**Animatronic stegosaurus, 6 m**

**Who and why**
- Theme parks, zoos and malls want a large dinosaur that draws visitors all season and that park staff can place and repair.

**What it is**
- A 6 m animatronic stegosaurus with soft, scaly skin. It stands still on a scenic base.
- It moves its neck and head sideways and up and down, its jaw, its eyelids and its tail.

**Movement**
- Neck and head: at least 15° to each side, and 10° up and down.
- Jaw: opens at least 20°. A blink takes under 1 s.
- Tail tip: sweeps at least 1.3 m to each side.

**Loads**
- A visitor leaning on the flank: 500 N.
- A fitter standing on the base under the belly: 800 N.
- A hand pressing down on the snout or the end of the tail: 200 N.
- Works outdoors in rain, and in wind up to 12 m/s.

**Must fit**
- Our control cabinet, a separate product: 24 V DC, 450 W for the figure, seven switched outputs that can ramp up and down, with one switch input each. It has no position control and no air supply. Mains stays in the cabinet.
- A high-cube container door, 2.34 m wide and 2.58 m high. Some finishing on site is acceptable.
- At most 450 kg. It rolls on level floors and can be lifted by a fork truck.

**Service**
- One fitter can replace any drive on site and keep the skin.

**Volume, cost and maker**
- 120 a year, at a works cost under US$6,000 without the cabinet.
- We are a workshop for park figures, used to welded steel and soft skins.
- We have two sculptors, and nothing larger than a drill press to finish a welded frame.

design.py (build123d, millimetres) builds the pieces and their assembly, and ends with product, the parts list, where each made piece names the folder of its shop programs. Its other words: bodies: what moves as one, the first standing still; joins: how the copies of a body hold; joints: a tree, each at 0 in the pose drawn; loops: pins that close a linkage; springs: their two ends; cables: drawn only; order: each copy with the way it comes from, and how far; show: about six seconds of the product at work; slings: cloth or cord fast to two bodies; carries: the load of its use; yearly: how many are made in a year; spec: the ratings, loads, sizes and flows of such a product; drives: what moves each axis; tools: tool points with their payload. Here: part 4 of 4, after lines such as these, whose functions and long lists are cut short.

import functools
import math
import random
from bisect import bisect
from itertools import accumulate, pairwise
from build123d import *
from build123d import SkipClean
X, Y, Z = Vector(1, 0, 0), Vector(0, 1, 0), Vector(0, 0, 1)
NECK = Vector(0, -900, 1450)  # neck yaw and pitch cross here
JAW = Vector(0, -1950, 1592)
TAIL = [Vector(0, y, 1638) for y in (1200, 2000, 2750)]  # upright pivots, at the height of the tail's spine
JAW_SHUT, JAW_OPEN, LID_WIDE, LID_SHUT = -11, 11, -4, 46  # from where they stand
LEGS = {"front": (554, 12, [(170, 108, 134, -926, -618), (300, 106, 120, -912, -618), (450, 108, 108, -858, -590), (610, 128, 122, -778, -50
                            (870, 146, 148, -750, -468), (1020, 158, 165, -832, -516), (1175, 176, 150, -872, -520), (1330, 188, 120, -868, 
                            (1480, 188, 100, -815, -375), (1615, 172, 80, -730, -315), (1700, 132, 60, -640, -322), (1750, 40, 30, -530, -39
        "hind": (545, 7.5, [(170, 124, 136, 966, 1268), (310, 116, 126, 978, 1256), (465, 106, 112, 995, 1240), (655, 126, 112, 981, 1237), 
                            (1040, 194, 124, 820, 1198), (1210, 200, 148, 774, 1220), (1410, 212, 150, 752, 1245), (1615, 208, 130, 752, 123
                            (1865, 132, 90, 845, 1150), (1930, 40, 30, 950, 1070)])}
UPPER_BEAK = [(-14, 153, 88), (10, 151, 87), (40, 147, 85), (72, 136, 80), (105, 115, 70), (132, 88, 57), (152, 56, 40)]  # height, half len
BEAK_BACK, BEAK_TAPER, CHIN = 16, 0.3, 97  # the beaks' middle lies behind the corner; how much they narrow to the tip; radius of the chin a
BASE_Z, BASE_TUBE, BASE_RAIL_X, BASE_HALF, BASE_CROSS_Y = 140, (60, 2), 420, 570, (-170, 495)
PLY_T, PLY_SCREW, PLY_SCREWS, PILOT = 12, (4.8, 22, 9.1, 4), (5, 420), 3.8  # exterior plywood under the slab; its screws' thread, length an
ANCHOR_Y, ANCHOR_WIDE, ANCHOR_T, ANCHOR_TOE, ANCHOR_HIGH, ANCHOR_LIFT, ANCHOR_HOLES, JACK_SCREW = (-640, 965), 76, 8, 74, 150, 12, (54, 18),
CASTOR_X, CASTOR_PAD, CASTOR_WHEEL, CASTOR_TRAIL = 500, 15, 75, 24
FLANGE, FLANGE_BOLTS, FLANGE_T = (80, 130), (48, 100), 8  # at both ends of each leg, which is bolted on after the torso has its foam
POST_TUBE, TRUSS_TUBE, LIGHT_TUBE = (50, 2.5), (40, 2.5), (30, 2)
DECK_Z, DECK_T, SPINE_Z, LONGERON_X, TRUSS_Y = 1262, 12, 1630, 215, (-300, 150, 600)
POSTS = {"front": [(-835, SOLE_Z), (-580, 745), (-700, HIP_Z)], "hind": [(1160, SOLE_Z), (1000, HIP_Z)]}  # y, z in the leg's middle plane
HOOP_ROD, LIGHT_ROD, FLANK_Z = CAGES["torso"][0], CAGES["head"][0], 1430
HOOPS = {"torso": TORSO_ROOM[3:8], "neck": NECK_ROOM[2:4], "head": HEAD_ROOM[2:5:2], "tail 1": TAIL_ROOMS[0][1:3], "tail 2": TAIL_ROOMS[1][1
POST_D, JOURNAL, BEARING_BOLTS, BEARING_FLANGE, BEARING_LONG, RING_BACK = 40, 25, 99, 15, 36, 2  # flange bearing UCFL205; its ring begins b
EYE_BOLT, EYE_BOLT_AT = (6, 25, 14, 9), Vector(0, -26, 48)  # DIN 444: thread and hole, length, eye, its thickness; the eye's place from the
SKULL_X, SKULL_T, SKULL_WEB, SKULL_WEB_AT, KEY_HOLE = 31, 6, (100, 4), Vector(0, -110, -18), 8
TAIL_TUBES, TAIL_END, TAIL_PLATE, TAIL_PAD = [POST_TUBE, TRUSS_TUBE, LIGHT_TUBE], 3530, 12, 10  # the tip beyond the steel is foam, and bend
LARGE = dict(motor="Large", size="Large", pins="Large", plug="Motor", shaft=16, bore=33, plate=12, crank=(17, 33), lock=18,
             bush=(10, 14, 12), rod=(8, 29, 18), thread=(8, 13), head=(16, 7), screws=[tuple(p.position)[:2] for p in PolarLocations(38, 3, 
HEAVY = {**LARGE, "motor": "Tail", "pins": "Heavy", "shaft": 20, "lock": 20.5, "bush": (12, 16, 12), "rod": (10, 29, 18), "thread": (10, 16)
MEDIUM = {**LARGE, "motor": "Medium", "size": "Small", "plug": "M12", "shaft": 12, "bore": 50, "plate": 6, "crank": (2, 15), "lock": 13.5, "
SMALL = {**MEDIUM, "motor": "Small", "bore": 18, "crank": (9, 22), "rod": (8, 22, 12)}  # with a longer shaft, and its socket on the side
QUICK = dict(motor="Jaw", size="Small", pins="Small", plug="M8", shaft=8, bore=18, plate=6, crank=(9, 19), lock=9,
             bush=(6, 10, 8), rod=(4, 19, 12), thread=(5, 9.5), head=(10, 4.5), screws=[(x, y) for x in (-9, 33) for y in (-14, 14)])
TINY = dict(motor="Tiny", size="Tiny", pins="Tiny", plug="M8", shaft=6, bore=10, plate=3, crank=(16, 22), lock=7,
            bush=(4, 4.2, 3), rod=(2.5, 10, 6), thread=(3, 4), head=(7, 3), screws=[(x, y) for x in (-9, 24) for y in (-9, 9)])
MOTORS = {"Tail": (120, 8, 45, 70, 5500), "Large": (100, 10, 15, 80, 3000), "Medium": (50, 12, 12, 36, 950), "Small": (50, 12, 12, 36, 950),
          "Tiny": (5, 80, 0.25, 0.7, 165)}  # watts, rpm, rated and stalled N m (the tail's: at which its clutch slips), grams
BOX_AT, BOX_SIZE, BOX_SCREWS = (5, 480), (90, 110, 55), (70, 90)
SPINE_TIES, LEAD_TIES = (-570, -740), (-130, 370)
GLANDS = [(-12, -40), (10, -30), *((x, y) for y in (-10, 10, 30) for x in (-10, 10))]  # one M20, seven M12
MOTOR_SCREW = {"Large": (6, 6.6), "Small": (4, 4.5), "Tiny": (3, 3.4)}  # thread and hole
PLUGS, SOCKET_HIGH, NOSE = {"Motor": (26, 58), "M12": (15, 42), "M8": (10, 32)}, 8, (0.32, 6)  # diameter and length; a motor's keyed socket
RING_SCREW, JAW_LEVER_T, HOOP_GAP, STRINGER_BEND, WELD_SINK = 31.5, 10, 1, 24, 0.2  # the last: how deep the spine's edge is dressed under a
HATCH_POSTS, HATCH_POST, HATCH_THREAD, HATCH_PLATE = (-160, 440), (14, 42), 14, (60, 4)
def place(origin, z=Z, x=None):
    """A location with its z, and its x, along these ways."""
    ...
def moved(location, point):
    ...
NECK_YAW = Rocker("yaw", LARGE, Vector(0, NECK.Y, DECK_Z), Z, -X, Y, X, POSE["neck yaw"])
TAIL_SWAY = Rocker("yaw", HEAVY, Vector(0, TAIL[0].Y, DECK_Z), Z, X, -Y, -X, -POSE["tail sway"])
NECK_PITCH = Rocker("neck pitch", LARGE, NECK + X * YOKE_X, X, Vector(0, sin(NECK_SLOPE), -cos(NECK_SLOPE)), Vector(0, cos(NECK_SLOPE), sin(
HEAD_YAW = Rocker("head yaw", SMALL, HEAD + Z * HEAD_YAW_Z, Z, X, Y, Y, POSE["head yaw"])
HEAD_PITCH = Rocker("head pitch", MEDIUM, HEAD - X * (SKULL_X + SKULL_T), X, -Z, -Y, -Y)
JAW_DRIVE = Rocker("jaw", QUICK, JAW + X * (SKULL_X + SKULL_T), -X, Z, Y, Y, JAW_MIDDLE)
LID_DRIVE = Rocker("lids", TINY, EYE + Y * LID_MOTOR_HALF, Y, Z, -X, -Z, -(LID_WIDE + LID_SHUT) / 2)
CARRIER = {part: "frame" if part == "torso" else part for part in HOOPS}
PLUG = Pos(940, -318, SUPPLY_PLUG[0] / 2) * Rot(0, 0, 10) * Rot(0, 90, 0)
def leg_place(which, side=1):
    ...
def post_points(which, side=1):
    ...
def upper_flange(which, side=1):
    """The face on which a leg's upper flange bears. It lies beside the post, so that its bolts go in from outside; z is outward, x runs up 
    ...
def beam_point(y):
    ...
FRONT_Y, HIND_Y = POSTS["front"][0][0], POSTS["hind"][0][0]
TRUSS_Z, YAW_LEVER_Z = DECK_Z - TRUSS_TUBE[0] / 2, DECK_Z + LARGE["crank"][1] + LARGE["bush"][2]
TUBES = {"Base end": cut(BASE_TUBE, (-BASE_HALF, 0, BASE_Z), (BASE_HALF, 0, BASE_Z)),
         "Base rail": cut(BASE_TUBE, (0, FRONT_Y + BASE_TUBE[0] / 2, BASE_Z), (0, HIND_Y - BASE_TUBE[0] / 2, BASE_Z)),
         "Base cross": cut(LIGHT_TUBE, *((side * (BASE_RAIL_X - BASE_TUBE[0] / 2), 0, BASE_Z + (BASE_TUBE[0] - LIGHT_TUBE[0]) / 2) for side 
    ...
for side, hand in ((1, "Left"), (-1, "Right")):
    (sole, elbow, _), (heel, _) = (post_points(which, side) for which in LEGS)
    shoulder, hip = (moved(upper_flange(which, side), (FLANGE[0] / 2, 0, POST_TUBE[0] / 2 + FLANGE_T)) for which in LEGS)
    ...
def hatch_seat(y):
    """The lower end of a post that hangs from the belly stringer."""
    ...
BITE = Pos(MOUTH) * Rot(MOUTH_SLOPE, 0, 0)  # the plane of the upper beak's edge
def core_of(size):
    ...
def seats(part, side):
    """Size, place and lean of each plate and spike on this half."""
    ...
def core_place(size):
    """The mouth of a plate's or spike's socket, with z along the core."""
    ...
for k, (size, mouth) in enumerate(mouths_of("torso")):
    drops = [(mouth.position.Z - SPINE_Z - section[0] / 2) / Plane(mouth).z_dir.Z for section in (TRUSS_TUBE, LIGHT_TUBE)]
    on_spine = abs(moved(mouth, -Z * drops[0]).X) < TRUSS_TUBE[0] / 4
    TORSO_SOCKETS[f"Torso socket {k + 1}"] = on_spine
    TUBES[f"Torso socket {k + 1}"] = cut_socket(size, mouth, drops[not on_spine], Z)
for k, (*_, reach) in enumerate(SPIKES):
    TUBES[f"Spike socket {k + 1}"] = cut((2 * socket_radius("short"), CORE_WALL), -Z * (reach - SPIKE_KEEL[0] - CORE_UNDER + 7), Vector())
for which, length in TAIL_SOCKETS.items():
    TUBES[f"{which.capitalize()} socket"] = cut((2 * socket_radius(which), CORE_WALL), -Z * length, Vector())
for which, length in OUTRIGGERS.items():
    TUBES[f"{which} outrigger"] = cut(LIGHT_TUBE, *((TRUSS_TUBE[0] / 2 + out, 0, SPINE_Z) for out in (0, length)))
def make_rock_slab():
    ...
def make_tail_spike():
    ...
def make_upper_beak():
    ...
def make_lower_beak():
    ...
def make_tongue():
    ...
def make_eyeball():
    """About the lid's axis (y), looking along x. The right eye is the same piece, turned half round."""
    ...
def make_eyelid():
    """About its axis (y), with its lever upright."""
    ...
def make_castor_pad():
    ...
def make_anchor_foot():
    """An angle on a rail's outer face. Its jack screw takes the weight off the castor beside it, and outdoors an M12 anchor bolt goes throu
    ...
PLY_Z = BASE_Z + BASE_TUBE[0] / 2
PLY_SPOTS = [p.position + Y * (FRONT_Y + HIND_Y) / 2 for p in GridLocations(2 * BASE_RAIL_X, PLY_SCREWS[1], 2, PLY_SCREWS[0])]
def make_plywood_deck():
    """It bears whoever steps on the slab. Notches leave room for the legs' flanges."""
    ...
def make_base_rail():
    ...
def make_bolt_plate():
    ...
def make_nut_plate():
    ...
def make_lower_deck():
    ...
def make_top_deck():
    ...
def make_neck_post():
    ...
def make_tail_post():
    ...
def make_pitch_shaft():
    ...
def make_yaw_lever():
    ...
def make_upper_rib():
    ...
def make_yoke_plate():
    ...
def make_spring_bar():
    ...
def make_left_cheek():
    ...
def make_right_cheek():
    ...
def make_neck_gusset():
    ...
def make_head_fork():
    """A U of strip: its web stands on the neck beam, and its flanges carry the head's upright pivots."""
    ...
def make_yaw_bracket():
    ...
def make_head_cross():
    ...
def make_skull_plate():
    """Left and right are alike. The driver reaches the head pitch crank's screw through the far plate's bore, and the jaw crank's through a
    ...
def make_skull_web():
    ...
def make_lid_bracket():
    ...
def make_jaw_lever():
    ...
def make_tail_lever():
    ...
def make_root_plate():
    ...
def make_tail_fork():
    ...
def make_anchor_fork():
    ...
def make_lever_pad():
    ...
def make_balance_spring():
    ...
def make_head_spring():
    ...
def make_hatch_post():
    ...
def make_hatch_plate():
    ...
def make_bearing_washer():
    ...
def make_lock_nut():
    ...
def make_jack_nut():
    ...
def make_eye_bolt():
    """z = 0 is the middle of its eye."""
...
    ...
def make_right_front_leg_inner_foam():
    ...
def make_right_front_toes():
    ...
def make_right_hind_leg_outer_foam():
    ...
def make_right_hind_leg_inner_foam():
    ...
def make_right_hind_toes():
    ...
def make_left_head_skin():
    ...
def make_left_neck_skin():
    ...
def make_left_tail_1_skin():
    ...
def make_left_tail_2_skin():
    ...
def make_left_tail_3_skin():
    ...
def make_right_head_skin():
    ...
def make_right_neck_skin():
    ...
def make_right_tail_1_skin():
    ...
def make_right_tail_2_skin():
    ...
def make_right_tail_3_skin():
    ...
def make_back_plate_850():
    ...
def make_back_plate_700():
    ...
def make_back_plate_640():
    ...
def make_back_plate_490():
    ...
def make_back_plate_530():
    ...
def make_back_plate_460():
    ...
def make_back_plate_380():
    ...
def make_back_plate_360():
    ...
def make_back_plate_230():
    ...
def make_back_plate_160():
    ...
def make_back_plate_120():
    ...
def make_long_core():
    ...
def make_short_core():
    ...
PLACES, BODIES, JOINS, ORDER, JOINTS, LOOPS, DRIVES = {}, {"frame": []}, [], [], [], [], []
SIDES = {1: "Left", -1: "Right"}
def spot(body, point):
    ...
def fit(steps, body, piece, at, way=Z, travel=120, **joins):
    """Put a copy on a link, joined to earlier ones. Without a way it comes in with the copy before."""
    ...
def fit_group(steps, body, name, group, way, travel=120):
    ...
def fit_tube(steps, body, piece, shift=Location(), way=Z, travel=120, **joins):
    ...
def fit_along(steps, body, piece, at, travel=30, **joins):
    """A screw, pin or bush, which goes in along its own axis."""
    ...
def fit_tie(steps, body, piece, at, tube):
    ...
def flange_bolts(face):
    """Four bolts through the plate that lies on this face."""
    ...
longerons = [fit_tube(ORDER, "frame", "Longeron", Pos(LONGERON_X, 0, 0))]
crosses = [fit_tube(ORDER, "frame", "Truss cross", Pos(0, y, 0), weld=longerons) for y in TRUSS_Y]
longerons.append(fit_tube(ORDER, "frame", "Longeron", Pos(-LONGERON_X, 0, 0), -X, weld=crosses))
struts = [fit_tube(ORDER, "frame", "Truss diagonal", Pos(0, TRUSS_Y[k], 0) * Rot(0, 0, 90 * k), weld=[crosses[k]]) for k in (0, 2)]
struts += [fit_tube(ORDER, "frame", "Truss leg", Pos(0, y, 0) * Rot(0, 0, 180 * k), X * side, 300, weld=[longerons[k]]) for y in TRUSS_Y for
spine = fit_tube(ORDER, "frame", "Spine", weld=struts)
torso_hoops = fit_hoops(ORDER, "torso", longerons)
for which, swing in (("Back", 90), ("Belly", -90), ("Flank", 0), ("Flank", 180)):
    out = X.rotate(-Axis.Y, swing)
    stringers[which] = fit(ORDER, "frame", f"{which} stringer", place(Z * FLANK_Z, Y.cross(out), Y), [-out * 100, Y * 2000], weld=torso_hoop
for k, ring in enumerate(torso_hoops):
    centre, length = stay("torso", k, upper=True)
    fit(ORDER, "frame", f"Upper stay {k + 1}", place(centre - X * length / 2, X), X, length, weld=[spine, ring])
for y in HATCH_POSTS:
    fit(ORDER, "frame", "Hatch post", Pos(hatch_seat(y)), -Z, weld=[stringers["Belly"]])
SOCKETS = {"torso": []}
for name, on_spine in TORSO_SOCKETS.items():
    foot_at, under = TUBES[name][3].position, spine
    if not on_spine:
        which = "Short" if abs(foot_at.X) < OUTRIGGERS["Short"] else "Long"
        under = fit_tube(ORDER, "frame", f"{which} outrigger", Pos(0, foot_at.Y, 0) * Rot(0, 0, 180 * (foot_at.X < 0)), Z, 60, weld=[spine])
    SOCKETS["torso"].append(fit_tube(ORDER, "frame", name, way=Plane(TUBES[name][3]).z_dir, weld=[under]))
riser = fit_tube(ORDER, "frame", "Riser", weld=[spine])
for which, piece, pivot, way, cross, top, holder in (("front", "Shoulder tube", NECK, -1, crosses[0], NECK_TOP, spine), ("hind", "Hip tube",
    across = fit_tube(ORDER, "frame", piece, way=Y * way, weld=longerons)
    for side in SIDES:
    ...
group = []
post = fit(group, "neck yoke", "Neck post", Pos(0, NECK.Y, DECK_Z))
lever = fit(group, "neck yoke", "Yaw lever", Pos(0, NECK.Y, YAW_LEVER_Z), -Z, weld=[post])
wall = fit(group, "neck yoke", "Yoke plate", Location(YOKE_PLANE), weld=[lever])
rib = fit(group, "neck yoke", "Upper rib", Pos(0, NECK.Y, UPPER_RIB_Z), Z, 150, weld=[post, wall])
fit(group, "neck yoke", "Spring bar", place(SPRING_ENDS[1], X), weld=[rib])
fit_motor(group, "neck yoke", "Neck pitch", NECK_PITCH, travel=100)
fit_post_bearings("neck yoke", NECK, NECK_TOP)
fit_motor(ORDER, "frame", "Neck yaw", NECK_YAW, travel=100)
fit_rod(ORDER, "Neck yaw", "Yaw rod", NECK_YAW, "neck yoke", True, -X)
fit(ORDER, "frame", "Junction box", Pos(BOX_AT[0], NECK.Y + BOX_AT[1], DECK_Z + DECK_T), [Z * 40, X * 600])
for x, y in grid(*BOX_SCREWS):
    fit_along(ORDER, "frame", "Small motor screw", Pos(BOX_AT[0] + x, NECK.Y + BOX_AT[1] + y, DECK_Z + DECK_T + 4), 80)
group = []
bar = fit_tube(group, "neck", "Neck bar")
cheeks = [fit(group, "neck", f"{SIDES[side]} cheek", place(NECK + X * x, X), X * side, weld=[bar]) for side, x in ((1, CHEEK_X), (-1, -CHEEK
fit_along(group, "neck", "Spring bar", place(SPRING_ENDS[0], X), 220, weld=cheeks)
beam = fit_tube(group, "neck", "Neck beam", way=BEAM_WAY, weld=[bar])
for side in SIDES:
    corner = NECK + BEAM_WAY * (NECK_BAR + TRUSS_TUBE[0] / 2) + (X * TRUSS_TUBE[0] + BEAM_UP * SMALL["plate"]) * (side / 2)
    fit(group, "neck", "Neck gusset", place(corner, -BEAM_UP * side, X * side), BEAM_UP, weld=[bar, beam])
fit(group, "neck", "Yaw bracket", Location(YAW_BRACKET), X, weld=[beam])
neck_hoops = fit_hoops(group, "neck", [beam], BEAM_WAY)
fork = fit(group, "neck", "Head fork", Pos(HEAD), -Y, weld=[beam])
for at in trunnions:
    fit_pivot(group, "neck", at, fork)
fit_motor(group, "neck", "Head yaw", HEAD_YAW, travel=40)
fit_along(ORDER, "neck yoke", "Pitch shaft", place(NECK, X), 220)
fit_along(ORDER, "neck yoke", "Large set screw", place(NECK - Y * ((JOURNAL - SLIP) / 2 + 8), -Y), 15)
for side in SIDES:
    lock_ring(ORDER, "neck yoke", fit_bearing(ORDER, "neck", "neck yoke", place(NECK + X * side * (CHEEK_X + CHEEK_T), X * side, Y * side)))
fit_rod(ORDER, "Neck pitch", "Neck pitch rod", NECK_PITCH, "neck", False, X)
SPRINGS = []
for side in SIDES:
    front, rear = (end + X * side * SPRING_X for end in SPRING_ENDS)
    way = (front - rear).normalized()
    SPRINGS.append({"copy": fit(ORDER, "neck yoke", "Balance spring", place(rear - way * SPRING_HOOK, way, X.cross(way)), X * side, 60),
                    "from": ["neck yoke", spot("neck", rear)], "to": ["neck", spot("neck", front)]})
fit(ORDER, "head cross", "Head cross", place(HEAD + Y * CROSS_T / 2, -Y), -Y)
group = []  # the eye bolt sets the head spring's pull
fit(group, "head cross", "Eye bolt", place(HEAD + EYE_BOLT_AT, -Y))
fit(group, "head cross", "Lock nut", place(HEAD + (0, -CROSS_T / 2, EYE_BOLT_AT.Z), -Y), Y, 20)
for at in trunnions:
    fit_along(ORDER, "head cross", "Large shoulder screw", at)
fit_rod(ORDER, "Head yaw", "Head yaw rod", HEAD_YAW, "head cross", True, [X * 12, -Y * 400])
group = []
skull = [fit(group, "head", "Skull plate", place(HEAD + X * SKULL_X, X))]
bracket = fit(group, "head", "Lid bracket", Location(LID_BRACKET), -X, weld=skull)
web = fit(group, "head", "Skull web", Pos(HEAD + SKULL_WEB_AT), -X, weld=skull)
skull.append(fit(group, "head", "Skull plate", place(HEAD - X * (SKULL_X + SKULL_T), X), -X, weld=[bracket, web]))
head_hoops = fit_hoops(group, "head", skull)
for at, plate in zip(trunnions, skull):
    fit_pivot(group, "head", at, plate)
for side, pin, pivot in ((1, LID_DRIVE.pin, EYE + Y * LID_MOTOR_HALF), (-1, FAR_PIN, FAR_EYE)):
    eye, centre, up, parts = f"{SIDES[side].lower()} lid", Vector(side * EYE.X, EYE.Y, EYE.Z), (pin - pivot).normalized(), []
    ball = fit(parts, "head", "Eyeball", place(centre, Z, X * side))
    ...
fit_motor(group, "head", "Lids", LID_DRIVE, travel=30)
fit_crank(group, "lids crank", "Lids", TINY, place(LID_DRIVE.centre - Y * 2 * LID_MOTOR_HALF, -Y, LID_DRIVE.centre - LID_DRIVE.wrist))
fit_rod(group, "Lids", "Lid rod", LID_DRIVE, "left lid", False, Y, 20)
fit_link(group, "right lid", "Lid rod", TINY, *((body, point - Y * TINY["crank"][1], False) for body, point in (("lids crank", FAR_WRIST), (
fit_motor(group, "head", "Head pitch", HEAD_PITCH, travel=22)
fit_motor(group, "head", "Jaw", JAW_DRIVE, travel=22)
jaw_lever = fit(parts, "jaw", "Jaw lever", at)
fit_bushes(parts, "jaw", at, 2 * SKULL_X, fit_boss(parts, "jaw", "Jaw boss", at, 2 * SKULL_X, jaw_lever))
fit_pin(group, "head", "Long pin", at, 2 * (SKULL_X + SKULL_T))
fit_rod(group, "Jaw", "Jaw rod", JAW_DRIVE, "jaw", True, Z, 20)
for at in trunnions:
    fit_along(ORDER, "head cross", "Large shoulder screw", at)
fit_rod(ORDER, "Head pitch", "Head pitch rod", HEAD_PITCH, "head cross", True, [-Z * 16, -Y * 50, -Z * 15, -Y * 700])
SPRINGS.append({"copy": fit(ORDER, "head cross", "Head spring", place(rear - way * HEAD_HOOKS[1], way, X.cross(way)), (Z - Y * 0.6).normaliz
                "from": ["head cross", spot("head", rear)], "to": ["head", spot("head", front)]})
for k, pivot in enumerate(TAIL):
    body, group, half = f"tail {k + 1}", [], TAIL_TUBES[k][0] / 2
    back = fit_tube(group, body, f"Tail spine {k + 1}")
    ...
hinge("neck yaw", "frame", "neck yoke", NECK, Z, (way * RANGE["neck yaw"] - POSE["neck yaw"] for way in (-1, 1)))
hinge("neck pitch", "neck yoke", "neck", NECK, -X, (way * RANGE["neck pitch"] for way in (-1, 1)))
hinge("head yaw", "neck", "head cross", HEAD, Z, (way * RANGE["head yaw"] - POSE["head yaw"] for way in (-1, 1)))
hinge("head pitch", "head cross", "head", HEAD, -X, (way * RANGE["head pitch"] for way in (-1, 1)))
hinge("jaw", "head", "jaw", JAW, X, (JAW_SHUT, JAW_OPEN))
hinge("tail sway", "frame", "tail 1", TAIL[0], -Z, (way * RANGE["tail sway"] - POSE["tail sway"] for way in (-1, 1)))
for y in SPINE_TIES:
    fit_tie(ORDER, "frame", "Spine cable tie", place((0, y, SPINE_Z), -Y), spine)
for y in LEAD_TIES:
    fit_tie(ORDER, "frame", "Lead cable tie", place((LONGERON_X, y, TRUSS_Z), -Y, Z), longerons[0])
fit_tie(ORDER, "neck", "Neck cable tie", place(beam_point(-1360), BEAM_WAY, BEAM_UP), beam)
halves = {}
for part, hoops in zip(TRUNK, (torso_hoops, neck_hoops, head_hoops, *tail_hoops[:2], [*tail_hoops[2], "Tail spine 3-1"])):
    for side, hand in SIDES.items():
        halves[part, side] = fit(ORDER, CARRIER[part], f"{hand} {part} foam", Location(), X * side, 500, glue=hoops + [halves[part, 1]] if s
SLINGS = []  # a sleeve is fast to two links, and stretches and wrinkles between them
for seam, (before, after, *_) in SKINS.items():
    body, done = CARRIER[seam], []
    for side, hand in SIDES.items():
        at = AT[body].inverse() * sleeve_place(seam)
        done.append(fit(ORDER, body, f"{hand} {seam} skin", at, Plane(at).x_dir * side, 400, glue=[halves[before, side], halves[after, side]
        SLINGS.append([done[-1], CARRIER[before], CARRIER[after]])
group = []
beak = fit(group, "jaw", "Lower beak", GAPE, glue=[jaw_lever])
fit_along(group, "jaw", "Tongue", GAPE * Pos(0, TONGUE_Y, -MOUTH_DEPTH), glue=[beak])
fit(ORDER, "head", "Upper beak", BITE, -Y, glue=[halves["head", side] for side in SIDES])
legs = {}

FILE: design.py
for which in LEGS:
    for side, hand in SIDES.items():
        group = []
        posts = [fit(group, "frame", "Nut plate", Pos(post_points(which, side)[0] - Z * FLANGE_T))]
        for piece in (("forearm", "arm") if which == "front" else ("hind",)):
            posts.append(fit_tube(group, "frame", f"{hand} {piece} post", weld=posts[-1:]))
        fit(group, "frame", "Bolt plate", upper_flange(which, side), -X * side, weld=posts[-1:])
        if (which, side) == ("front", -1):
            fit_tie(group, "frame", "Supply cable tie", TUBES["Right forearm post"][3] * Pos(0, 0, 150), posts[1])
        at = leg_place(which, side)
        legs[which, side] = [*posts[1:], fit(group, "frame", f"{hand} {which} leg inner foam", at, Plane(at).x_dir * -side, 250, glue=posts[1:])]
        fit_group(ORDER, "frame", f"{hand.lower()} {which} leg", group, X * side, 400)
        flange_bolts(upper_flange(which, side))
group = []
ends = [fit_tube(group, "frame", "Base end", Pos(0, FRONT_Y, 0))]
rails = [fit_tube(group, "frame", "Base rail", Pos(side * BASE_RAIL_X, 0, 0), weld=ends) for side in SIDES]
for y in BASE_CROSS_Y:
    fit_tube(group, "frame", "Base cross", Pos(0, y, 0), weld=rails)
ends.append(fit_tube(group, "frame", "Base end", Pos(0, HIND_Y, 0), weld=rails))
for which, end in zip(LEGS, ends):
    for side in SIDES:
        sole = post_points(which, side)[0]
        fit(group, "frame", "Bolt plate", Pos(sole - Z * 2 * FLANGE_T), weld=[end])
        fit(group, "frame", "Castor pad", Pos(side * CASTOR_X, sole.Y, CASTOR_HIGH), -Z, weld=[end])
feet = []
for side, rail in zip(SIDES, rails):
    fit_tube(group, "frame", "Fork bearer", Pos(side * BASE_RAIL_X, 0, 0), -Z, weld=[rail])
    for y in ANCHOR_Y:
        feet.append(Pos(side * (BASE_RAIL_X + BASE_TUBE[0] / 2), y, 0) * Rot(0, 0, 90 - 90 * side))
        fit(group, "frame", "Anchor foot", feet[-1], X * side, weld=[rail])
for at in feet:
    parts = []  # the nut locks the screw at the height that is set
    screw = fit(parts, "frame", "Jack screw", at * Pos(*ANCHOR_HOLES, JACK_SCREW))
    fit(parts, "frame", "Jack nut", at * Pos(*ANCHOR_HOLES, ANCHOR_LIFT + ANCHOR_T), -Z, 30)
    fit_group(group, "frame", f"{screw} with its nut", parts, Z, 40)
deck = fit(group, "frame", "Plywood deck", Pos(0, 0, PLY_Z))
for point in PLY_SPOTS:
    fit_along(group, "frame", "Deck screw", Pos(point + Z * (PLY_Z + PLY_T)))
slab = fit(group, "frame", "Rock slab", Location(), Z, 200, glue=[deck])
fit_group(ORDER, "frame", "base", group, -Z, 200)
for which in LEGS:
    for side in SIDES:
        sole = post_points(which, side)[0]
        flange_bolts(place(sole - Z * FLANGE_T, -Z))
        fit(ORDER, "frame", "Castor fork", Pos(side * CASTOR_X, sole.Y, 0), -Z, 30)
        fit(ORDER, "frame", "Castor wheel", place((side * CASTOR_X, sole.Y + CASTOR_TRAIL, CASTOR_WHEEL / 2), X), None)
for (which, side), inner in legs.items():
    outer = fit(ORDER, "frame", f"{SIDES[side]} {which} leg outer foam", leg_place(which, side), X * side, 300, glue=[*inner, halves["torso", side]])
    fit(ORDER, "frame", f"{SIDES[side]} {which} toes", Location(), -Y, 250, glue=[inner[-1], outer, slab])
# Each core is bonded into its socket with epoxy. The four tallest plates go on at the site, so that the figure passes a container's door
for (part, side), half in halves.items():
    for size, at, _ in seats(part, side):
        body, group, piece = CARRIER[part], [], "Tail spike" if size == "spike" else f"Back plate {size}"
        if not core_of(size):
            fit_along(ORDER, body, piece, at, 150, glue=[half])
            continue
        mouth = at * core_place(size)
        bar = fit(group, body, f"{core_of(size).capitalize()} core", mouth, glue=[SOCKETS[part].pop(0)])
        plate = fit(group, body, piece, at, Plane(mouth).z_dir, 500, overmould=[bar], glue=[half])
        fit_group(ORDER, body, f"{plate} with its core", group, Plane(mouth).z_dir, 150)
group = []
half = fit(group, "frame", "Left hatch foam", Location())
tabs = [fit(group, "frame", "Hatch plate", Pos(hatch_seat(y) - Z * HATCH_PLATE[1]), -X, 70, glue=[half]) for y in HATCH_POSTS]
fit(group, "frame", "Right hatch foam", Location(), -X, 70, glue=[half, *tabs])
fit_group(ORDER, "frame", "hatch", group, -Z, 220)
for y in HATCH_POSTS:
    fit_along(ORDER, "frame", "Hatch screw", place(hatch_seat(y) - Z * HATCH_PLATE[1], -Z), 80)
fit(ORDER, "frame", "Supply plug", PLUG)


# ---------------------------------------------------------------- cables
def cable(d, colour, **runs):
    """A cable through points on one link after the other."""
    stops = [(body.replace("_", " "), Vector(spot(body.replace("_", " "), point))) for body, points in runs.items() for point in points]
    steps = [b - a for (_, a), (_, b) in pairwise(stops)]
    ways = [(a.normalized() * b.length + b.normalized() * a.length).normalized() for a, b in pairwise([steps[0], *steps, steps[-1]])]
    return {"d": d, "finish": f"{colour} rubber", "through": [[body, list(point), [round(v, 4) for v in way]] for (body, point), way in zip(stops, ways)]}


def gland(k):
    top = Vector(BOX_AT[0], NECK.Y + BOX_AT[1], DECK_Z + DECK_T + BOX_SIZE[2] + 14) + GLANDS[k]
    return [top, top + Z * 18]


def to_plug(drive):
    return [moved(drive.motor * socket_place(drive.kit), Z * (PLUGS[drive.kit["plug"]][1] + out)) for out in (9, 0)]


def behind_post(z):
    """A point of the supply cable in the right front leg."""
    low, high = post_points("front", -1)[:2] if z < POSTS["front"][1][1] else post_points("front", -1)[1:]
    return low + (high - low) * ((z - low.Z) / (high.Z - low.Z)) + Y * 42


def along_spine(k):
    """Four leads lie side by side on the spine and cross the neck's axis just over its bearing."""
    x, top = 5 - 6 * k, SPINE_Z + TRUSS_TUBE[0] / 2 + 3
    return [*gland(k + 4), (-34 - 6 * k, -390, 1480), (-34 - 6 * k, -425, top - 15), (x - 14, -465, top + 16), (x, -510, top + 10), *((x, y, top) for y in (-550, -570, -800, -820)), (x, NECK.Y, top + 14)]


def along_longeron(y):
    return [(LONGERON_X - TRUSS_TUBE[0] / 2 - 4, y + step, TRUSS_Z + 8) for step in (-15, 15)]


def neck_loop(side, k):
    """The slack that a lead needs when the neck is down."""
    return [(side * (58 + 7 * k), -965 + 3 * k, 1636 - 2 * k), (side * (98 + 7 * k), -1022, 1580 - 4 * k), (side * (72 + 4 * k), -1078, 1545 - 8 * k)]


def along_neck(k):
    """Along the beam, and in a slack bow past the head's pivots."""
    return [*neck_loop(-1, k), *(beam_point(y) + (-TRUSS_TUBE[0] / 2 - out, 0, 14 - 7 * k) for y, out in ((-1160, 14), (-1240, 5), (-1330, 4), (-1365, 4))), (-34, -1400, 1606 - 7 * k), (-62, -1440, 1645 - 9 * k), (-66, -1475, 1716 - 10 * k)]


FLOOR_RUN = [(-501, -738, 242), (-504, -700, 229), (-505, -640, 227), (-500, -585, 227), (-440, -540, 227), (-200, -500, 227), (100, -395, 227), (420, -415, 227), (540, -432, 227), (604, -432, 221),
             (686, -400, 120), (800, -350, 14), moved(PLUG, (0, 0, -50)), PLUG.position]
CABLES = [cable(12, "black", frame=[*gland(0), (-40, -490, 1410), (-200, -480, 1370), (-272, -480, 1270), (-232, -545, 1178), (-226, -612, 1160), (-278, -644, 1148),
                                    *map(behind_post, (1090, 1050, 820, 775, 715, 670, 320, 290)), *FLOOR_RUN]),
          cable(7, "red", frame=[*gland(1), (60, -452, 1385), (105, -455, 1300), (100, -458, 1160), (84, -458, 1094), (48, -458, 1072), (17, -458, 1089), *to_plug(NECK_YAW)]),
          # The neck pitch motor swings with the yoke, so its lead stands in a wide, free bow
          cable(7, "red", frame=[*gland(2), (-30, -425, 1425), (-105, -425, 1490)], neck_yoke=[(-205, -495, 1515), (-185, -575, 1515), *to_plug(NECK_PITCH)]),
          cable(7, "red", frame=[*gland(3), (50, -400, 1400), (125, -330, 1320), (160, -235, 1270), *along_longeron(LEAD_TIES[0]), (184, 100, 1268), (184, 200, 1268),
                                 *along_longeron(LEAD_TIES[1]), (150, 480, 1250), (95, 548, 1218), (40, 630, 1150), (0, 685, 1080), (-20, 724, 1058), (-30, 755, 1074), *to_plug(TAIL_SWAY)]),
          cable(5, "red", frame=along_spine(0), neck=[*neck_loop(1, 0), (50, -1120, 1510), (22, -1165, 1486), (11, -1200, 1464), (17, -1212, 1445), (32, -1216, 1439), (47, -1216, 1445), *to_plug(HEAD_YAW)]),
          cable(5, "red", frame=along_spine(1), neck=along_neck(1), head=[(-36, -1560, 1738), (6, -1588, 1724), (36, -1616, 1690), (48, -1650, 1659), *to_plug(JAW_DRIVE)]),
          cable(5, "red", frame=along_spine(2), neck=along_neck(2), head=[(-44, -1565, 1708), (-21, -1615, 1672), (-18, -1670, 1644), (-6, -1735, 1629), (-1, -1764, 1625), (0, -1780, 1636), *to_plug(LID_DRIVE)]),
          cable(5, "red", frame=along_spine(3), neck=along_neck(3), head=[(-62, -1560, 1690), (-52, -1620, 1640), (-56, -1720, 1622), (-56, -1850, 1622), (-52, -1915, 1621), (-51, -1936, 1604),
                                                                         (-54, -1932, 1584), *to_plug(HEAD_PITCH)])]


def copies(name, piece):
    return [at * piece for at in PLACES[name]]


if __name__ == "__main__":
    assembly = Compound(children=[
        *copies("Left head skin", make_left_head_skin()),  # Left head skin
        *copies("Right head skin", make_right_head_skin()),  # Right head skin
        *copies("Left neck skin", make_left_neck_skin()),  # Left neck skin
        *copies("Right neck skin", make_right_neck_skin()),  # Right neck skin
        *copies("Left tail 1 skin", make_left_tail_1_skin()),  # Left tail 1 skin
        *copies("Right tail 1 skin", make_right_tail_1_skin()),  # Right tail 1 skin
        *copies("Left tail 2 skin", make_left_tail_2_skin()),  # Left tail 2 skin
        *copies("Right tail 2 skin", make_right_tail_2_skin()),  # Right tail 2 skin
        *copies("Left tail 3 skin", make_left_tail_3_skin()),  # Left tail 3 skin
        *copies("Right tail 3 skin", make_right_tail_3_skin()),  # Right tail 3 skin
        *copies("Longeron", make_longeron()),  # Longeron
        *copies("Truss cross", make_truss_cross()),  # Truss cross
        *copies("Truss diagonal", make_truss_diagonal()),  # Truss diagonal
        *copies("Truss leg", make_truss_leg()),  # Truss leg
        *copies("Spine", make_spine()),  # Spine
        *copies("Torso stay 5", make_torso_stay_5()),  # Torso stay 5
        *copies("Torso hoop 5", make_torso_hoop_5()),  # Torso hoop 5
        *copies("Torso stay 4", make_torso_stay_4()),  # Torso stay 4
        *copies("Torso hoop 4", make_torso_hoop_4()),  # Torso hoop 4
        *copies("Torso stay 3", make_torso_stay_3()),  # Torso stay 3
        *copies("Torso hoop 3", make_torso_hoop_3()),  # Torso hoop 3
        *copies("Torso stay 2", make_torso_stay_2()),  # Torso stay 2
        *copies("Torso hoop 2", make_torso_hoop_2()),  # Torso hoop 2
        *copies("Torso stay 1", make_torso_stay_1()),  # Torso stay 1
        *copies("Torso hoop 1", make_torso_hoop_1()),  # Torso hoop 1
        *copies("Back stringer", make_back_stringer()),  # Back stringer
        *copies("Belly stringer", make_belly_stringer()),  # Belly stringer
        *copies("Flank stringer", make_flank_stringer()),  # Flank stringer
        *copies("Upper stay 1", make_upper_stay_1()),  # Upper stay 1
        *copies("Upper stay 2", make_upper_stay_2()),  # Upper stay 2
        *copies("Upper stay 3", make_upper_stay_3()),  # Upper stay 3
        *copies("Upper stay 4", make_upper_stay_4()),  # Upper stay 4
        *copies("Upper stay 5", make_upper_stay_5()),  # Upper stay 5
        *copies("Hatch post", make_hatch_post()),  # Hatch post
        *copies("Long outrigger", make_long_outrigger()),  # Long outrigger
        *copies("Torso socket 1", make_torso_socket_1()),  # Torso socket 1
        *copies("Short outrigger", make_short_outrigger()),  # Short outrigger
        *copies("Torso socket 2", make_torso_socket_2()),  # Torso socket 2
        *copies("Torso socket 3", make_torso_socket_3()),  # Torso socket 3
        *copies("Torso socket 4", make_torso_socket_4()),  # Torso socket 4
        *copies("Torso socket 5", make_torso_socket_5()),  # Torso socket 5
        *copies("Torso socket 6", make_torso_socket_6()),  # Torso socket 6
        *copies("Torso socket 7", make_torso_socket_7()),  # Torso socket 7
        *copies("Torso socket 8", make_torso_socket_8()),  # Torso socket 8
        *copies("Riser", make_riser()),  # Riser
        *copies("Shoulder tube", make_shoulder_tube()),  # Shoulder tube
        *copies("Nut plate", make_nut_plate()),  # Nut plate
        *copies("Lower deck", make_lower_deck()),  # Lower deck
        *copies("Top deck", make_top_deck()),  # Top deck
        *copies("Hip tube", make_hip_tube()),  # Hip tube
        *copies("Hip strut", make_hip_strut()),  # Hip strut
        *copies("Neck post", make_neck_post()),  # Neck post
        *copies("Yaw lever", make_yaw_lever()),  # Yaw lever
        *copies("Yoke plate", make_yoke_plate()),  # Yoke plate
        *copies("Upper rib", make_upper_rib()),  # Upper rib
        *copies("Spring bar", make_spring_bar()),  # Spring bar
        *copies("Large gearmotor", make_large_gearmotor()),  # Large gearmotor
        *copies("Large motor shaft", make_large_motor_shaft()),  # Large motor shaft
        *copies("Large motor screw", make_large_motor_screw()),  # Large motor screw
        *copies("Motor plug", make_motor_plug()),  # Motor plug
        *copies("Neck pitch crank", make_neck_pitch_crank()),  # Neck pitch crank
        *copies("Large set screw", make_large_set_screw()),  # Large set screw
        *copies("Bearing housing", make_bearing_housing()),  # Bearing housing
        *copies("Bearing ring", make_bearing_ring()),  # Bearing ring
        *copies("Bearing washer", make_bearing_washer()),  # Bearing washer
        *copies("Bearing bolt", make_bearing_bolt()),  # Bearing bolt
        *copies("Ring set screw", make_ring_set_screw()),  # Ring set screw
        *copies("Yaw crank", make_yaw_crank()),  # Yaw crank
        *copies("Yaw rod", make_yaw_rod()),  # Yaw rod
        *copies("Large bush", make_large_bush()),  # Large bush
        *copies("Large shoulder screw", make_large_shoulder_screw()),  # Large shoulder screw
        *copies("Junction box", make_junction_box()),  # Junction box
        *copies("Small motor screw", make_small_motor_screw()),  # Small motor screw
        *copies("Neck bar", make_neck_bar()),  # Neck bar
        *copies("Left cheek", make_left_cheek()),  # Left cheek
        *copies("Right cheek", make_right_cheek()),  # Right cheek
        *copies("Neck beam", make_neck_beam()),  # Neck beam
        *copies("Neck gusset", make_neck_gusset()),  # Neck gusset
        *copies("Yaw bracket", make_yaw_bracket()),  # Yaw bracket
        *copies("Neck stay 2", make_neck_stay_2()),  # Neck stay 2
        *copies("Neck hoop 2", make_neck_hoop_2()),  # Neck hoop 2
        *copies("Neck stay 1", make_neck_stay_1()),  # Neck stay 1
        *copies("Neck hoop 1", make_neck_hoop_1()),  # Neck hoop 1
        *copies("Neck stringer", make_neck_stringer()),  # Neck stringer
        *copies("Head fork", make_head_fork()),  # Head fork
        *copies("Pivot outer ring", make_pivot_outer_ring()),  # Pivot outer ring
        *copies("Pivot inner ring", make_pivot_inner_ring()),  # Pivot inner ring
        *copies("Small gearmotor", make_small_gearmotor()),  # Small gearmotor
        *copies("Small motor shaft", make_small_motor_shaft()),  # Small motor shaft
        *copies("M12 plug", make_m12_plug()),  # M12 plug
        *copies("Head yaw crank", make_head_yaw_crank()),  # Head yaw crank
        *copies("Small set screw", make_small_set_screw()),  # Small set screw
        *copies("Pitch shaft", make_pitch_shaft()),  # Pitch shaft
        *copies("Neck pitch rod", make_neck_pitch_rod()),  # Neck pitch rod
        *copies("Balance spring", make_balance_spring()),  # Balance spring
        *copies("Head cross", make_head_cross()),  # Head cross
        *copies("Eye bolt", make_eye_bolt()),  # Eye bolt
        *copies("Lock nut", make_lock_nut()),  # Lock nut
        *copies("Head yaw rod", make_head_yaw_rod()),  # Head yaw rod
        *copies("Small bush", make_small_bush()),  # Small bush
        *copies("Small shoulder screw", make_small_shoulder_screw()),  # Small shoulder screw
        *copies("Skull plate", make_skull_plate()),  # Skull plate
        *copies("Lid bracket", make_lid_bracket()),  # Lid bracket
        *copies("Skull web", make_skull_web()),  # Skull web
        *copies("Head stay 2", make_head_stay_2()),  # Head stay 2
        *copies("Head hoop 2", make_head_hoop_2()),  # Head hoop 2
        *copies("Head stay 1", make_head_stay_1()),  # Head stay 1
        *copies("Head hoop 1", make_head_hoop_1()),  # Head hoop 1
        *copies("Eyeball", make_eyeball()),  # Eyeball
        *copies("Eyelid", make_eyelid()),  # Eyelid
        *copies("Lid insert", make_lid_insert()),  # Lid insert
        *copies("Lid dowel", make_lid_dowel()),  # Lid dowel
        *copies("Tiny gearmotor", make_tiny_gearmotor()),  # Tiny gearmotor
        *copies("Tiny motor shaft", make_tiny_motor_shaft()),  # Tiny motor shaft
        *copies("Tiny motor screw", make_tiny_motor_screw()),  # Tiny motor screw
        *copies("M8 plug", make_m8_plug()),  # M8 plug
        *copies("Lids crank", make_lids_crank()),  # Lids crank
        *copies("Tiny set screw", make_tiny_set_screw()),  # Tiny set screw
        *copies("Lid rod", make_lid_rod()),  # Lid rod
        *copies("Tiny shoulder screw", make_tiny_shoulder_screw()),  # Tiny shoulder screw
        *copies("Medium gearmotor", make_medium_gearmotor()),  # Medium gearmotor
        *copies("Medium motor shaft", make_medium_motor_shaft()),  # Medium motor shaft
        *copies("Head pitch crank", make_head_pitch_crank()),  # Head pitch crank
        *copies("Jaw gearmotor", make_jaw_gearmotor()),  # Jaw gearmotor
        *copies("Jaw motor shaft", make_jaw_motor_shaft()),  # Jaw motor shaft
        *copies("Jaw crank", make_jaw_crank()),  # Jaw crank
        *copies("Jaw lever", make_jaw_lever()),  # Jaw lever
        *copies("Jaw boss", make_jaw_boss()),  # Jaw boss
        *copies("Flanged bush", make_flanged_bush()),  # Flanged bush
        *copies("Long pin", make_long_pin()),  # Long pin
        *copies("Pin clip", make_pin_clip()),  # Pin clip
        *copies("Jaw rod", make_jaw_rod()),  # Jaw rod
        *copies("Head pitch rod", make_head_pitch_rod()),  # Head pitch rod
        *copies("Head spring", make_head_spring()),  # Head spring
        *copies("Tail spine 1", make_tail_spine_1()),  # Tail spine 1
        *copies("Tail 1 stay 2", make_tail_1_stay_2()),  # Tail 1 stay 2
        *copies("Tail 1 hoop 2", make_tail_1_hoop_2()),  # Tail 1 hoop 2
        *copies("Tail 1 stay 1", make_tail_1_stay_1()),  # Tail 1 stay 1
        *copies("Tail 1 hoop 1", make_tail_1_hoop_1()),  # Tail 1 hoop 1

        *copies("Tail 1 stringer", make_tail_1_stringer()),  # Tail 1 stringer
        *copies("Short socket", make_short_socket()),  # Short socket
        *copies("Long socket", make_long_socket()),  # Long socket
        *copies("Tail post", make_tail_post()),  # Tail post
        *copies("Root plate", make_root_plate()),  # Root plate
        *copies("Tail lever", make_tail_lever()),  # Tail lever
        *copies("Tail brace", make_tail_brace()),  # Tail brace
        *copies("Anchor fork", make_anchor_fork()),  # Anchor fork
        *copies("Tail fork", make_tail_fork()),  # Tail fork
        *copies("Tail gearmotor", make_tail_gearmotor()),  # Tail gearmotor
        *copies("Tail motor shaft", make_tail_motor_shaft()),  # Tail motor shaft
        *copies("Tail sway crank", make_tail_sway_crank()),  # Tail sway crank
        *copies("Tail sway rod", make_tail_sway_rod()),  # Tail sway rod
        *copies("Heavy bush", make_heavy_bush()),  # Heavy bush
        *copies("Heavy shoulder screw", make_heavy_shoulder_screw()),  # Heavy shoulder screw
        *copies("Tail spine 2", make_tail_spine_2()),  # Tail spine 2
        *copies("Tail 2 stay 2", make_tail_2_stay_2()),  # Tail 2 stay 2
        *copies("Tail 2 hoop 2", make_tail_2_hoop_2()),  # Tail 2 hoop 2
        *copies("Tail 2 stay 1", make_tail_2_stay_1()),  # Tail 2 stay 1
        *copies("Tail 2 hoop 1", make_tail_2_hoop_1()),  # Tail 2 hoop 1
        *copies("Tail 2 stringer", make_tail_2_stringer()),  # Tail 2 stringer
        *copies("Tail boss 2", make_tail_boss_2()),  # Tail boss 2
        *copies("Follower 2", make_follower_2()),  # Follower 2
        *copies("Lever pad", make_lever_pad()),  # Lever pad
        *copies("Tail 2 rod", make_tail_2_rod()),  # Tail 2 rod
        *copies("Tail spine 3", make_tail_spine_3()),  # Tail spine 3
        *copies("Tail 3 stay 1", make_tail_3_stay_1()),  # Tail 3 stay 1
        *copies("Tail 3 hoop 1", make_tail_3_hoop_1()),  # Tail 3 hoop 1
        *copies("Spike socket 1", make_spike_socket_1()),  # Spike socket 1
        *copies("Spike socket 2", make_spike_socket_2()),  # Spike socket 2
        *copies("Tail boss 3", make_tail_boss_3()),  # Tail boss 3
        *copies("Follower 3", make_follower_3()),  # Follower 3
        *copies("Short pin", make_short_pin()),  # Short pin
        *copies("Tail 3 rod", make_tail_3_rod()),  # Tail 3 rod
        *copies("Spine cable tie", make_spine_cable_tie()),  # Spine cable tie
        *copies("Lead cable tie", make_lead_cable_tie()),  # Lead cable tie
        *copies("Neck cable tie", make_neck_cable_tie()),  # Neck cable tie
        *copies("Left torso foam", make_left_torso_foam()),  # Left torso foam
        *copies("Right torso foam", make_right_torso_foam()),  # Right torso foam
        *copies("Left neck foam", make_left_neck_foam()),  # Left neck foam
        *copies("Right neck foam", make_right_neck_foam()),  # Right neck foam
        *copies("Left head foam", make_left_head_foam()),  # Left head foam
        *copies("Right head foam", make_right_head_foam()),  # Right head foam
        *copies("Left tail 1 foam", make_left_tail_1_foam()),  # Left tail 1 foam
        *copies("Right tail 1 foam", make_right_tail_1_foam()),  # Right tail 1 foam
        *copies("Left tail 2 foam", make_left_tail_2_foam()),  # Left tail 2 foam
        *copies("Right tail 2 foam", make_right_tail_2_foam()),  # Right tail 2 foam
        *copies("Left tail 3 foam", make_left_tail_3_foam()),  # Left tail 3 foam
        *copies("Right tail 3 foam", make_right_tail_3_foam()),  # Right tail 3 foam
        *copies("Lower beak", make_lower_beak()),  # Lower beak
        *copies("Tongue", make_tongue()),  # Tongue
        *copies("Upper beak", make_upper_beak()),  # Upper beak
        *copies("Left forearm post", make_left_forearm_post()),  # Left forearm post
        *copies("Left arm post", make_left_arm_post()),  # Left arm post
        *copies("Bolt plate", make_bolt_plate()),  # Bolt plate
        *copies("Left front leg inner foam", make_left_front_leg_inner_foam()),  # Left front leg inner foam
        *copies("Flange bolt", make_flange_bolt()),  # Flange bolt
        *copies("Right forearm post", make_right_forearm_post()),  # Right forearm post
        *copies("Right arm post", make_right_arm_post()),  # Right arm post
        *copies("Supply cable tie", make_supply_cable_tie()),  # Supply cable tie
        *copies("Right front leg inner foam", make_right_front_leg_inner_foam()),  # Right front leg inner foam
        *copies("Left hind post", make_left_hind_post()),  # Left hind post
        *copies("Left hind leg inner foam", make_left_hind_leg_inner_foam()),  # Left hind leg inner foam
        *copies("Right hind post", make_right_hind_post()),  # Right hind post
        *copies("Right hind leg inner foam", make_right_hind_leg_inner_foam()),  # Right hind leg inner foam
        *copies("Base end", make_base_end()),  # Base end
        *copies("Base rail", make_base_rail()),  # Base rail
        *copies("Base cross", make_base_cross()),  # Base cross
        *copies("Castor pad", make_castor_pad()),  # Castor pad
        *copies("Fork bearer", make_fork_bearer()),  # Fork bearer
        *copies("Anchor foot", make_anchor_foot()),  # Anchor foot
        *copies("Jack screw", make_jack_screw()),  # Jack screw
        *copies("Jack nut", make_jack_nut()),  # Jack nut
        *copies("Plywood deck", make_plywood_deck()),  # Plywood deck
        *copies("Deck screw", make_deck_screw()),  # Deck screw
        *copies("Rock slab", make_rock_slab()),  # Rock slab
        *copies("Castor fork", make_castor_fork()),  # Castor fork
        *copies("Castor wheel", make_castor_wheel()),  # Castor wheel
        *copies("Left front leg outer foam", make_left_front_leg_outer_foam()),  # Left front leg outer foam
        *copies("Left front toes", make_left_front_toes()),  # Left front toes
        *copies("Right front leg outer foam", make_right_front_leg_outer_foam()),  # Right front leg outer foam
        *copies("Right front toes", make_right_front_toes()),  # Right front toes
        *copies("Left hind leg outer foam", make_left_hind_leg_outer_foam()),  # Left hind leg outer foam
        *copies("Left hind toes", make_left_hind_toes()),  # Left hind toes
        *copies("Right hind leg outer foam", make_right_hind_leg_outer_foam()),  # Right hind leg outer foam
        *copies("Right hind toes", make_right_hind_toes()),  # Right hind toes
        *copies("Short core", make_short_core()),  # Short core
        *copies("Back plate 380", make_back_plate_380()),  # Back plate 380
        *copies("Back plate 490", make_back_plate_490()),  # Back plate 490
        *copies("Back plate 530", make_back_plate_530()),  # Back plate 530
        *copies("Long core", make_long_core()),  # Long core
        *copies("Back plate 700", make_back_plate_700()),  # Back plate 700
        *copies("Back plate 850", make_back_plate_850()),  # Back plate 850
        *copies("Back plate 640", make_back_plate_640()),  # Back plate 640
        *copies("Back plate 230", make_back_plate_230()),  # Back plate 230
        *copies("Back plate 120", make_back_plate_120()),  # Back plate 120
        *copies("Back plate 160", make_back_plate_160()),  # Back plate 160
        *copies("Back plate 460", make_back_plate_460()),  # Back plate 460
        *copies("Back plate 360", make_back_plate_360()),  # Back plate 360
        *copies("Tail spike", make_tail_spike()),  # Tail spike
        *copies("Left hatch foam", make_left_hatch_foam()),  # Left hatch foam
        *copies("Hatch plate", make_hatch_plate()),  # Hatch plate
        *copies("Right hatch foam", make_right_hatch_foam()),  # Right hatch foam
        *copies("Hatch screw", make_hatch_screw()),  # Hatch screw
        *copies("Supply plug", make_supply_plug()),  # Supply plug
    ])


def thread(male, d, start, end):
    return {"male": male, "d": d, "pitch": {3: 0.5, 4: 0.7, 5: 0.8, 6: 1, 8: 1.25, 10: 1.5, 12: 1.75}[d], "from": list(start), "to": list(end)}


def bought(name, finish, grams, *threads, material="steel"):
    return {"bought": name, "finish": finish, "material": material, "grams": grams, **({"threads": list(threads)} if threads else {})}


BEARING, CASTOR = "flange bearing unit UCFL205, sealed and greased for life", "swivel castor 75 mm, M12 stem, 150 kg"
SPHERICAL = "spherical plain bearing GE10 C, 10 x 19 x 9, maintenance-free"
# Every other screw and bolt goes in with medium thread locker
BOUGHT = {"Flange bolt": {"bought": "ISO4017 M10x16"}, "Bearing bolt": {"bought": "ISO4017 M12x30"}, "Bearing washer": {"bought": "ISO7089 M12"},
          "Jack screw": {"bought": "ISO4017 M12x35"}, "Deck screw": {"bought": "TAPPING 4.8x22"}, "Large motor screw": {"bought": "ISO7380 M6x20"},
          "Small motor screw": {"bought": "ISO7380 M4x12"}, "Tiny motor screw": {"bought": "ISO7380 M3x8"}, "Large set screw": {"bought": "ISO4026 M6x8"},
          "Small set screw": {"bought": "ISO4026 M4x6"}, "Tiny set screw": {"bought": "ISO4026 M3x4"}, "Ring set screw": {"bought": "ISO4026 M6x6"},
          "Hatch screw": {"bought": "ISO7380 M6x12"}, "Lid dowel": {"bought": "ISO2338 4x16"}, "Pin clip": {"bought": "DIN6799 9"},
          "Lock nut": {"bought": "ISO4035 M6"}, "Jack nut": {"bought": "ISO4035 M12"}, "Lid insert": {"bought": "INSERT M3x5"},
          "Pivot outer ring": bought(SPHERICAL, "steel", 5), "Pivot inner ring": bought(SPHERICAL, "steel", 7),
          "Bearing housing": bought(BEARING, "#2f5d8a paint", 470, material="cast iron"),
          "Bearing ring": bought(BEARING, "steel", 130, thread(False, 6, (0, -17, RING_SCREW), (0, -JOURNAL / 2 + 0.5, RING_SCREW))),
          "Heavy bush": bought("self-lubricating cast bronze bush 12 x 16 x 10", "bronze", 7.6, material="bronze"),
          "Large bush": bought("self-lubricating cast bronze bush 10 x 14 x 10", "bronze", 6.5, material="bronze"),
          "Small bush": bought("self-lubricating cast bronze bush 6 x 10 x 6", "bronze", 2.6, material="bronze"),
          "Flanged bush": bought("self-lubricating cast bronze flanged bush 12 x 16 x 12", "bronze", 12, material="bronze"),
          "Eye bolt": bought("eye bolt DIN 444 M6 x 25", "zinc steel", 13, thread(True, 6, (0, 0, -EYE_BOLT[2] / 2), (0, 0, -EYE_BOLT[1]))),
          "Castor fork": bought(CASTOR, "zinc steel", 380, thread(True, 12, (0, 0, CASTOR_HIGH), (0, 0, CASTOR_HIGH + CASTOR_PAD - 1))),
          "Castor wheel": bought(CASTOR, "black plastic", 110, material="PA6"),
          "Junction box": bought("junction box IP65 with 15 terminals of 4 mm2, 32 A, and 8 glands", "light grey plastic", 260, material="PC"),
          "Motor plug": bought("keyed 3-pole plug IP67 with coupling ring, 30 A", "black plastic", 35, material="PA6"),
          "M12 plug": bought("M12 power plug, T-coded, IP67, 12 A", "black plastic", 18, material="PA6"),
          "M8 plug": bought("M8 plug, keyed, 3-pole, IP67, 4 A", "black plastic", 6, material="PA6"),
          **{f"{where} cable tie": bought("cable tie 5 x 300", "black plastic", 1.2, material="PA6") for where in ("Spine", "Lead", "Neck", "Supply")},
          "Supply plug": bought("keyed 15-pole plug IP67, shell size 32: 4 poles of 40 A, 11 of 13 A", "black plastic", 190, material="PA6")}
for kit in (HEAVY, LARGE, MEDIUM, SMALL, QUICK, TINY):
    watts, rpm, rated, peak, grams = MOTORS[kit["motor"]]
    clutch = f"slip clutch of {peak} N m, " if kit is HEAVY else ""
    name = f"worm gear motor 24 V DC {watts} W, {rpm} rpm, {rated} N m, {kit['shaft']} mm shaft, {clutch}thermal cut-out, park switch, IP53"
    (screw, _), (d, _, long), (size, deep) = MOTOR_SCREW[kit["size"]], kit["bush"], kit["thread"]
    BOUGHT[f"{kit['motor']} gearmotor"] = bought(name, "dark grey paint", 0.9 * grams, *(thread(False, screw, (x, y, 0), (x, y, -2.4 * screw)) for x, y in kit["screws"]))
    BOUGHT[f"{kit['motor']} motor shaft"] = bought(name, "steel", 0.1 * grams)
    BOUGHT[f"{kit['pins']} shoulder screw"] = bought(f"shoulder screw {d} x {long}, M{size}, 12.9, with locking patch", "blackened steel", round(0.023 * d ** 3, 1), thread(True, size, (0, 0, 0), (0, 0, -deep)))
PRIMER = "#7a3b2e paint"
# The first word that a made piece's name holds gives its material and finish
LOOKS = [("Back plate", "foam", "#9a4028 paint"), ("spike", "foam", "#b5834a paint"), ("toes", "foam", "#6d6a64 paint"), ("beak", "foam", "#6f706d paint"),
         ("Tongue", "foam", "#c0646a paint"), ("slab", "foam", "#6e5042 paint"), ("foam", "foam", "#88923c paint"), ("skin", "rubber NR", "#88923c paint"),
         ("Plywood", "plywood", "dark grey paint"), ("Eyeball", "resin", "#b8641c paint"), ("Eyelid", "PA12", "#4c5228 paint"), (" spring", "spring steel", "zinc steel"),
         (" pin", "alloy steel 42CrMo4", "zinc steel"), ("Pitch shaft", "steel C45", "zinc steel"), ("crank", "steel C45", "zinc steel"),
         *((word, "mild steel S235", "zinc steel") for word in (" rod", " core", "Head cross", "Hatch plate")), ("", "mild steel S235", PRIMER)]


def described(name):
    _, material, finish = next(look for look in LOOKS if look[0] in name)
    return BOUGHT.get(name) or {"folder": name.lower().replace(" ", "_"), "material": material, "finish": finish}


product = {
    "name": "Animatronic stegosaurus, 6 m",
    "yearly": 120,
    "pieces": {name: described(name) for name in PLACES},
    "bodies": BODIES,
    "joins": JOINS,
    "joints": JOINTS,
    "loops": LOOPS,
    "drives": DRIVES,
    "tools": [{"on": "Upper beak-1", "at": spot("head", moved(BITE, (0, BEAK_BACK - UPPER_BEAK[0][1], 0))), "payload_kg": 0}],  # it carries nothing
    "springs": SPRINGS,
    "slings": SLINGS,
    # Rail: 24 V DC, 30 A, from the fused, isolating mains supply in the control box, a cabinet of its own; at this voltage the skeleton needs no earth.
    # The box's latching stop button opens the rail's contactor. Each motor hangs on a fused PWM output of its show controller, which starts them one after another, ramps
    # each up and down in 1 s (jaw and lids in 0.1 s), and trips after 1 s at 1.5 times the running current. It stops each crank by the time since its park switch, on an input
    # of the same number, and between shows parks it at a dead centre, where wind and hands put no torque on the worm. There are no brakes, and no encoders.
    # The black 15-core cable (3 feeds of 1.5 mm2, 4 of 0.5 mm2, a return of 4 mm2, 7 switch cores of 0.25 mm2) runs from the keyed plug up the right front leg to the junction box.
    # From there one red 3-core lead (feed, return, switch) goes to each motor, in this order. Each motor has a thermal cut-out, and a stall is at least 2.2 times its fuse:
    # outputs 1 and 2, neck yaw and pitch: 4.2 A, 21 A stalled, 7.5 A fuse, 1.5 mm2; output 3, tail: 5 A, 8 A when its clutch slips, 21 A stalled, 7.5 A fuse, 1.5 mm2;
    # output 4, head yaw: 2.1 A, 7 A stalled, 3.15 A fuse; output 5, jaw: 0.65 A, 2.2 A stalled, 1 A fuse; output 6, lids: 0.2 A, 1 A stalled, 0.4 A fuse;
    # output 7, head pitch: 2.1 A, 7 A stalled, 3.15 A fuse; these four have 0.5 mm2.
    "cables": CABLES,
    "order": ORDER,
    "carries": [{"on": [spine], "newtons": 500, "way": [1, 0, 0]}],  # a visitor leans on the flank, whose hoops and stays lead it to spine and truss
    # The curling tail's tip moves 4.75 m for each radian of its root. Its drive is rated for 25 N there, or a wind of 12 m/s; with the sleeves' pull, the clutch slips from 31 N, or 13 m/s.
    # The running figure stands behind a fence
    "spec": {"grams": 330000, "volts": 24, "watts": 450,
             "loads": [{"on": torso_hoops[2], "newtons": 250, "way": [-1, 0, 0], "at": [HOOPS["torso"][2][1], HOOPS["torso"][2][0], FLANK_Z]},  # two hoops share a lean
                       {"on": deck, "newtons": 800, "way": [0, 0, -1], "at": [0, sum(BASE_CROSS_Y) / 2, PLY_Z + PLY_T]},  # the fitter under the hatch
                       {"on": skull[0], "newtons": 200, "way": [0, 0, -1], "at": spot("head", JAW + X * SKULL_X)},  # a hand on the snout
                       {"on": "Tail spine 3-1", "newtons": 200, "way": [0, 0, -1], "at": spot("tail 3", (0, TAIL_END, TAIL[2].Z))}]},  # and on the tail
    "show": [{"move": {"neck yaw": 22, "neck pitch": 12, "head yaw": -12, "tail sway": -30}, "seconds": 1.6},
             {"move": {"head pitch": 11, "jaw": JAW_OPEN}, "seconds": 0.8},
             {"move": {"jaw": JAW_SHUT, "lids": LID_SHUT}, "seconds": 0.7},
             {"move": {"neck yaw": -12, "neck pitch": -13, "head yaw": -36, "head pitch": -10, "lids": 0, "tail sway": 4}, "seconds": 1.9},
             {"move": {"neck yaw": 0, "neck pitch": 0, "head yaw": 0, "head pitch": 0, "jaw": 0, "tail sway": 0}, "seconds": 1.5}],
}
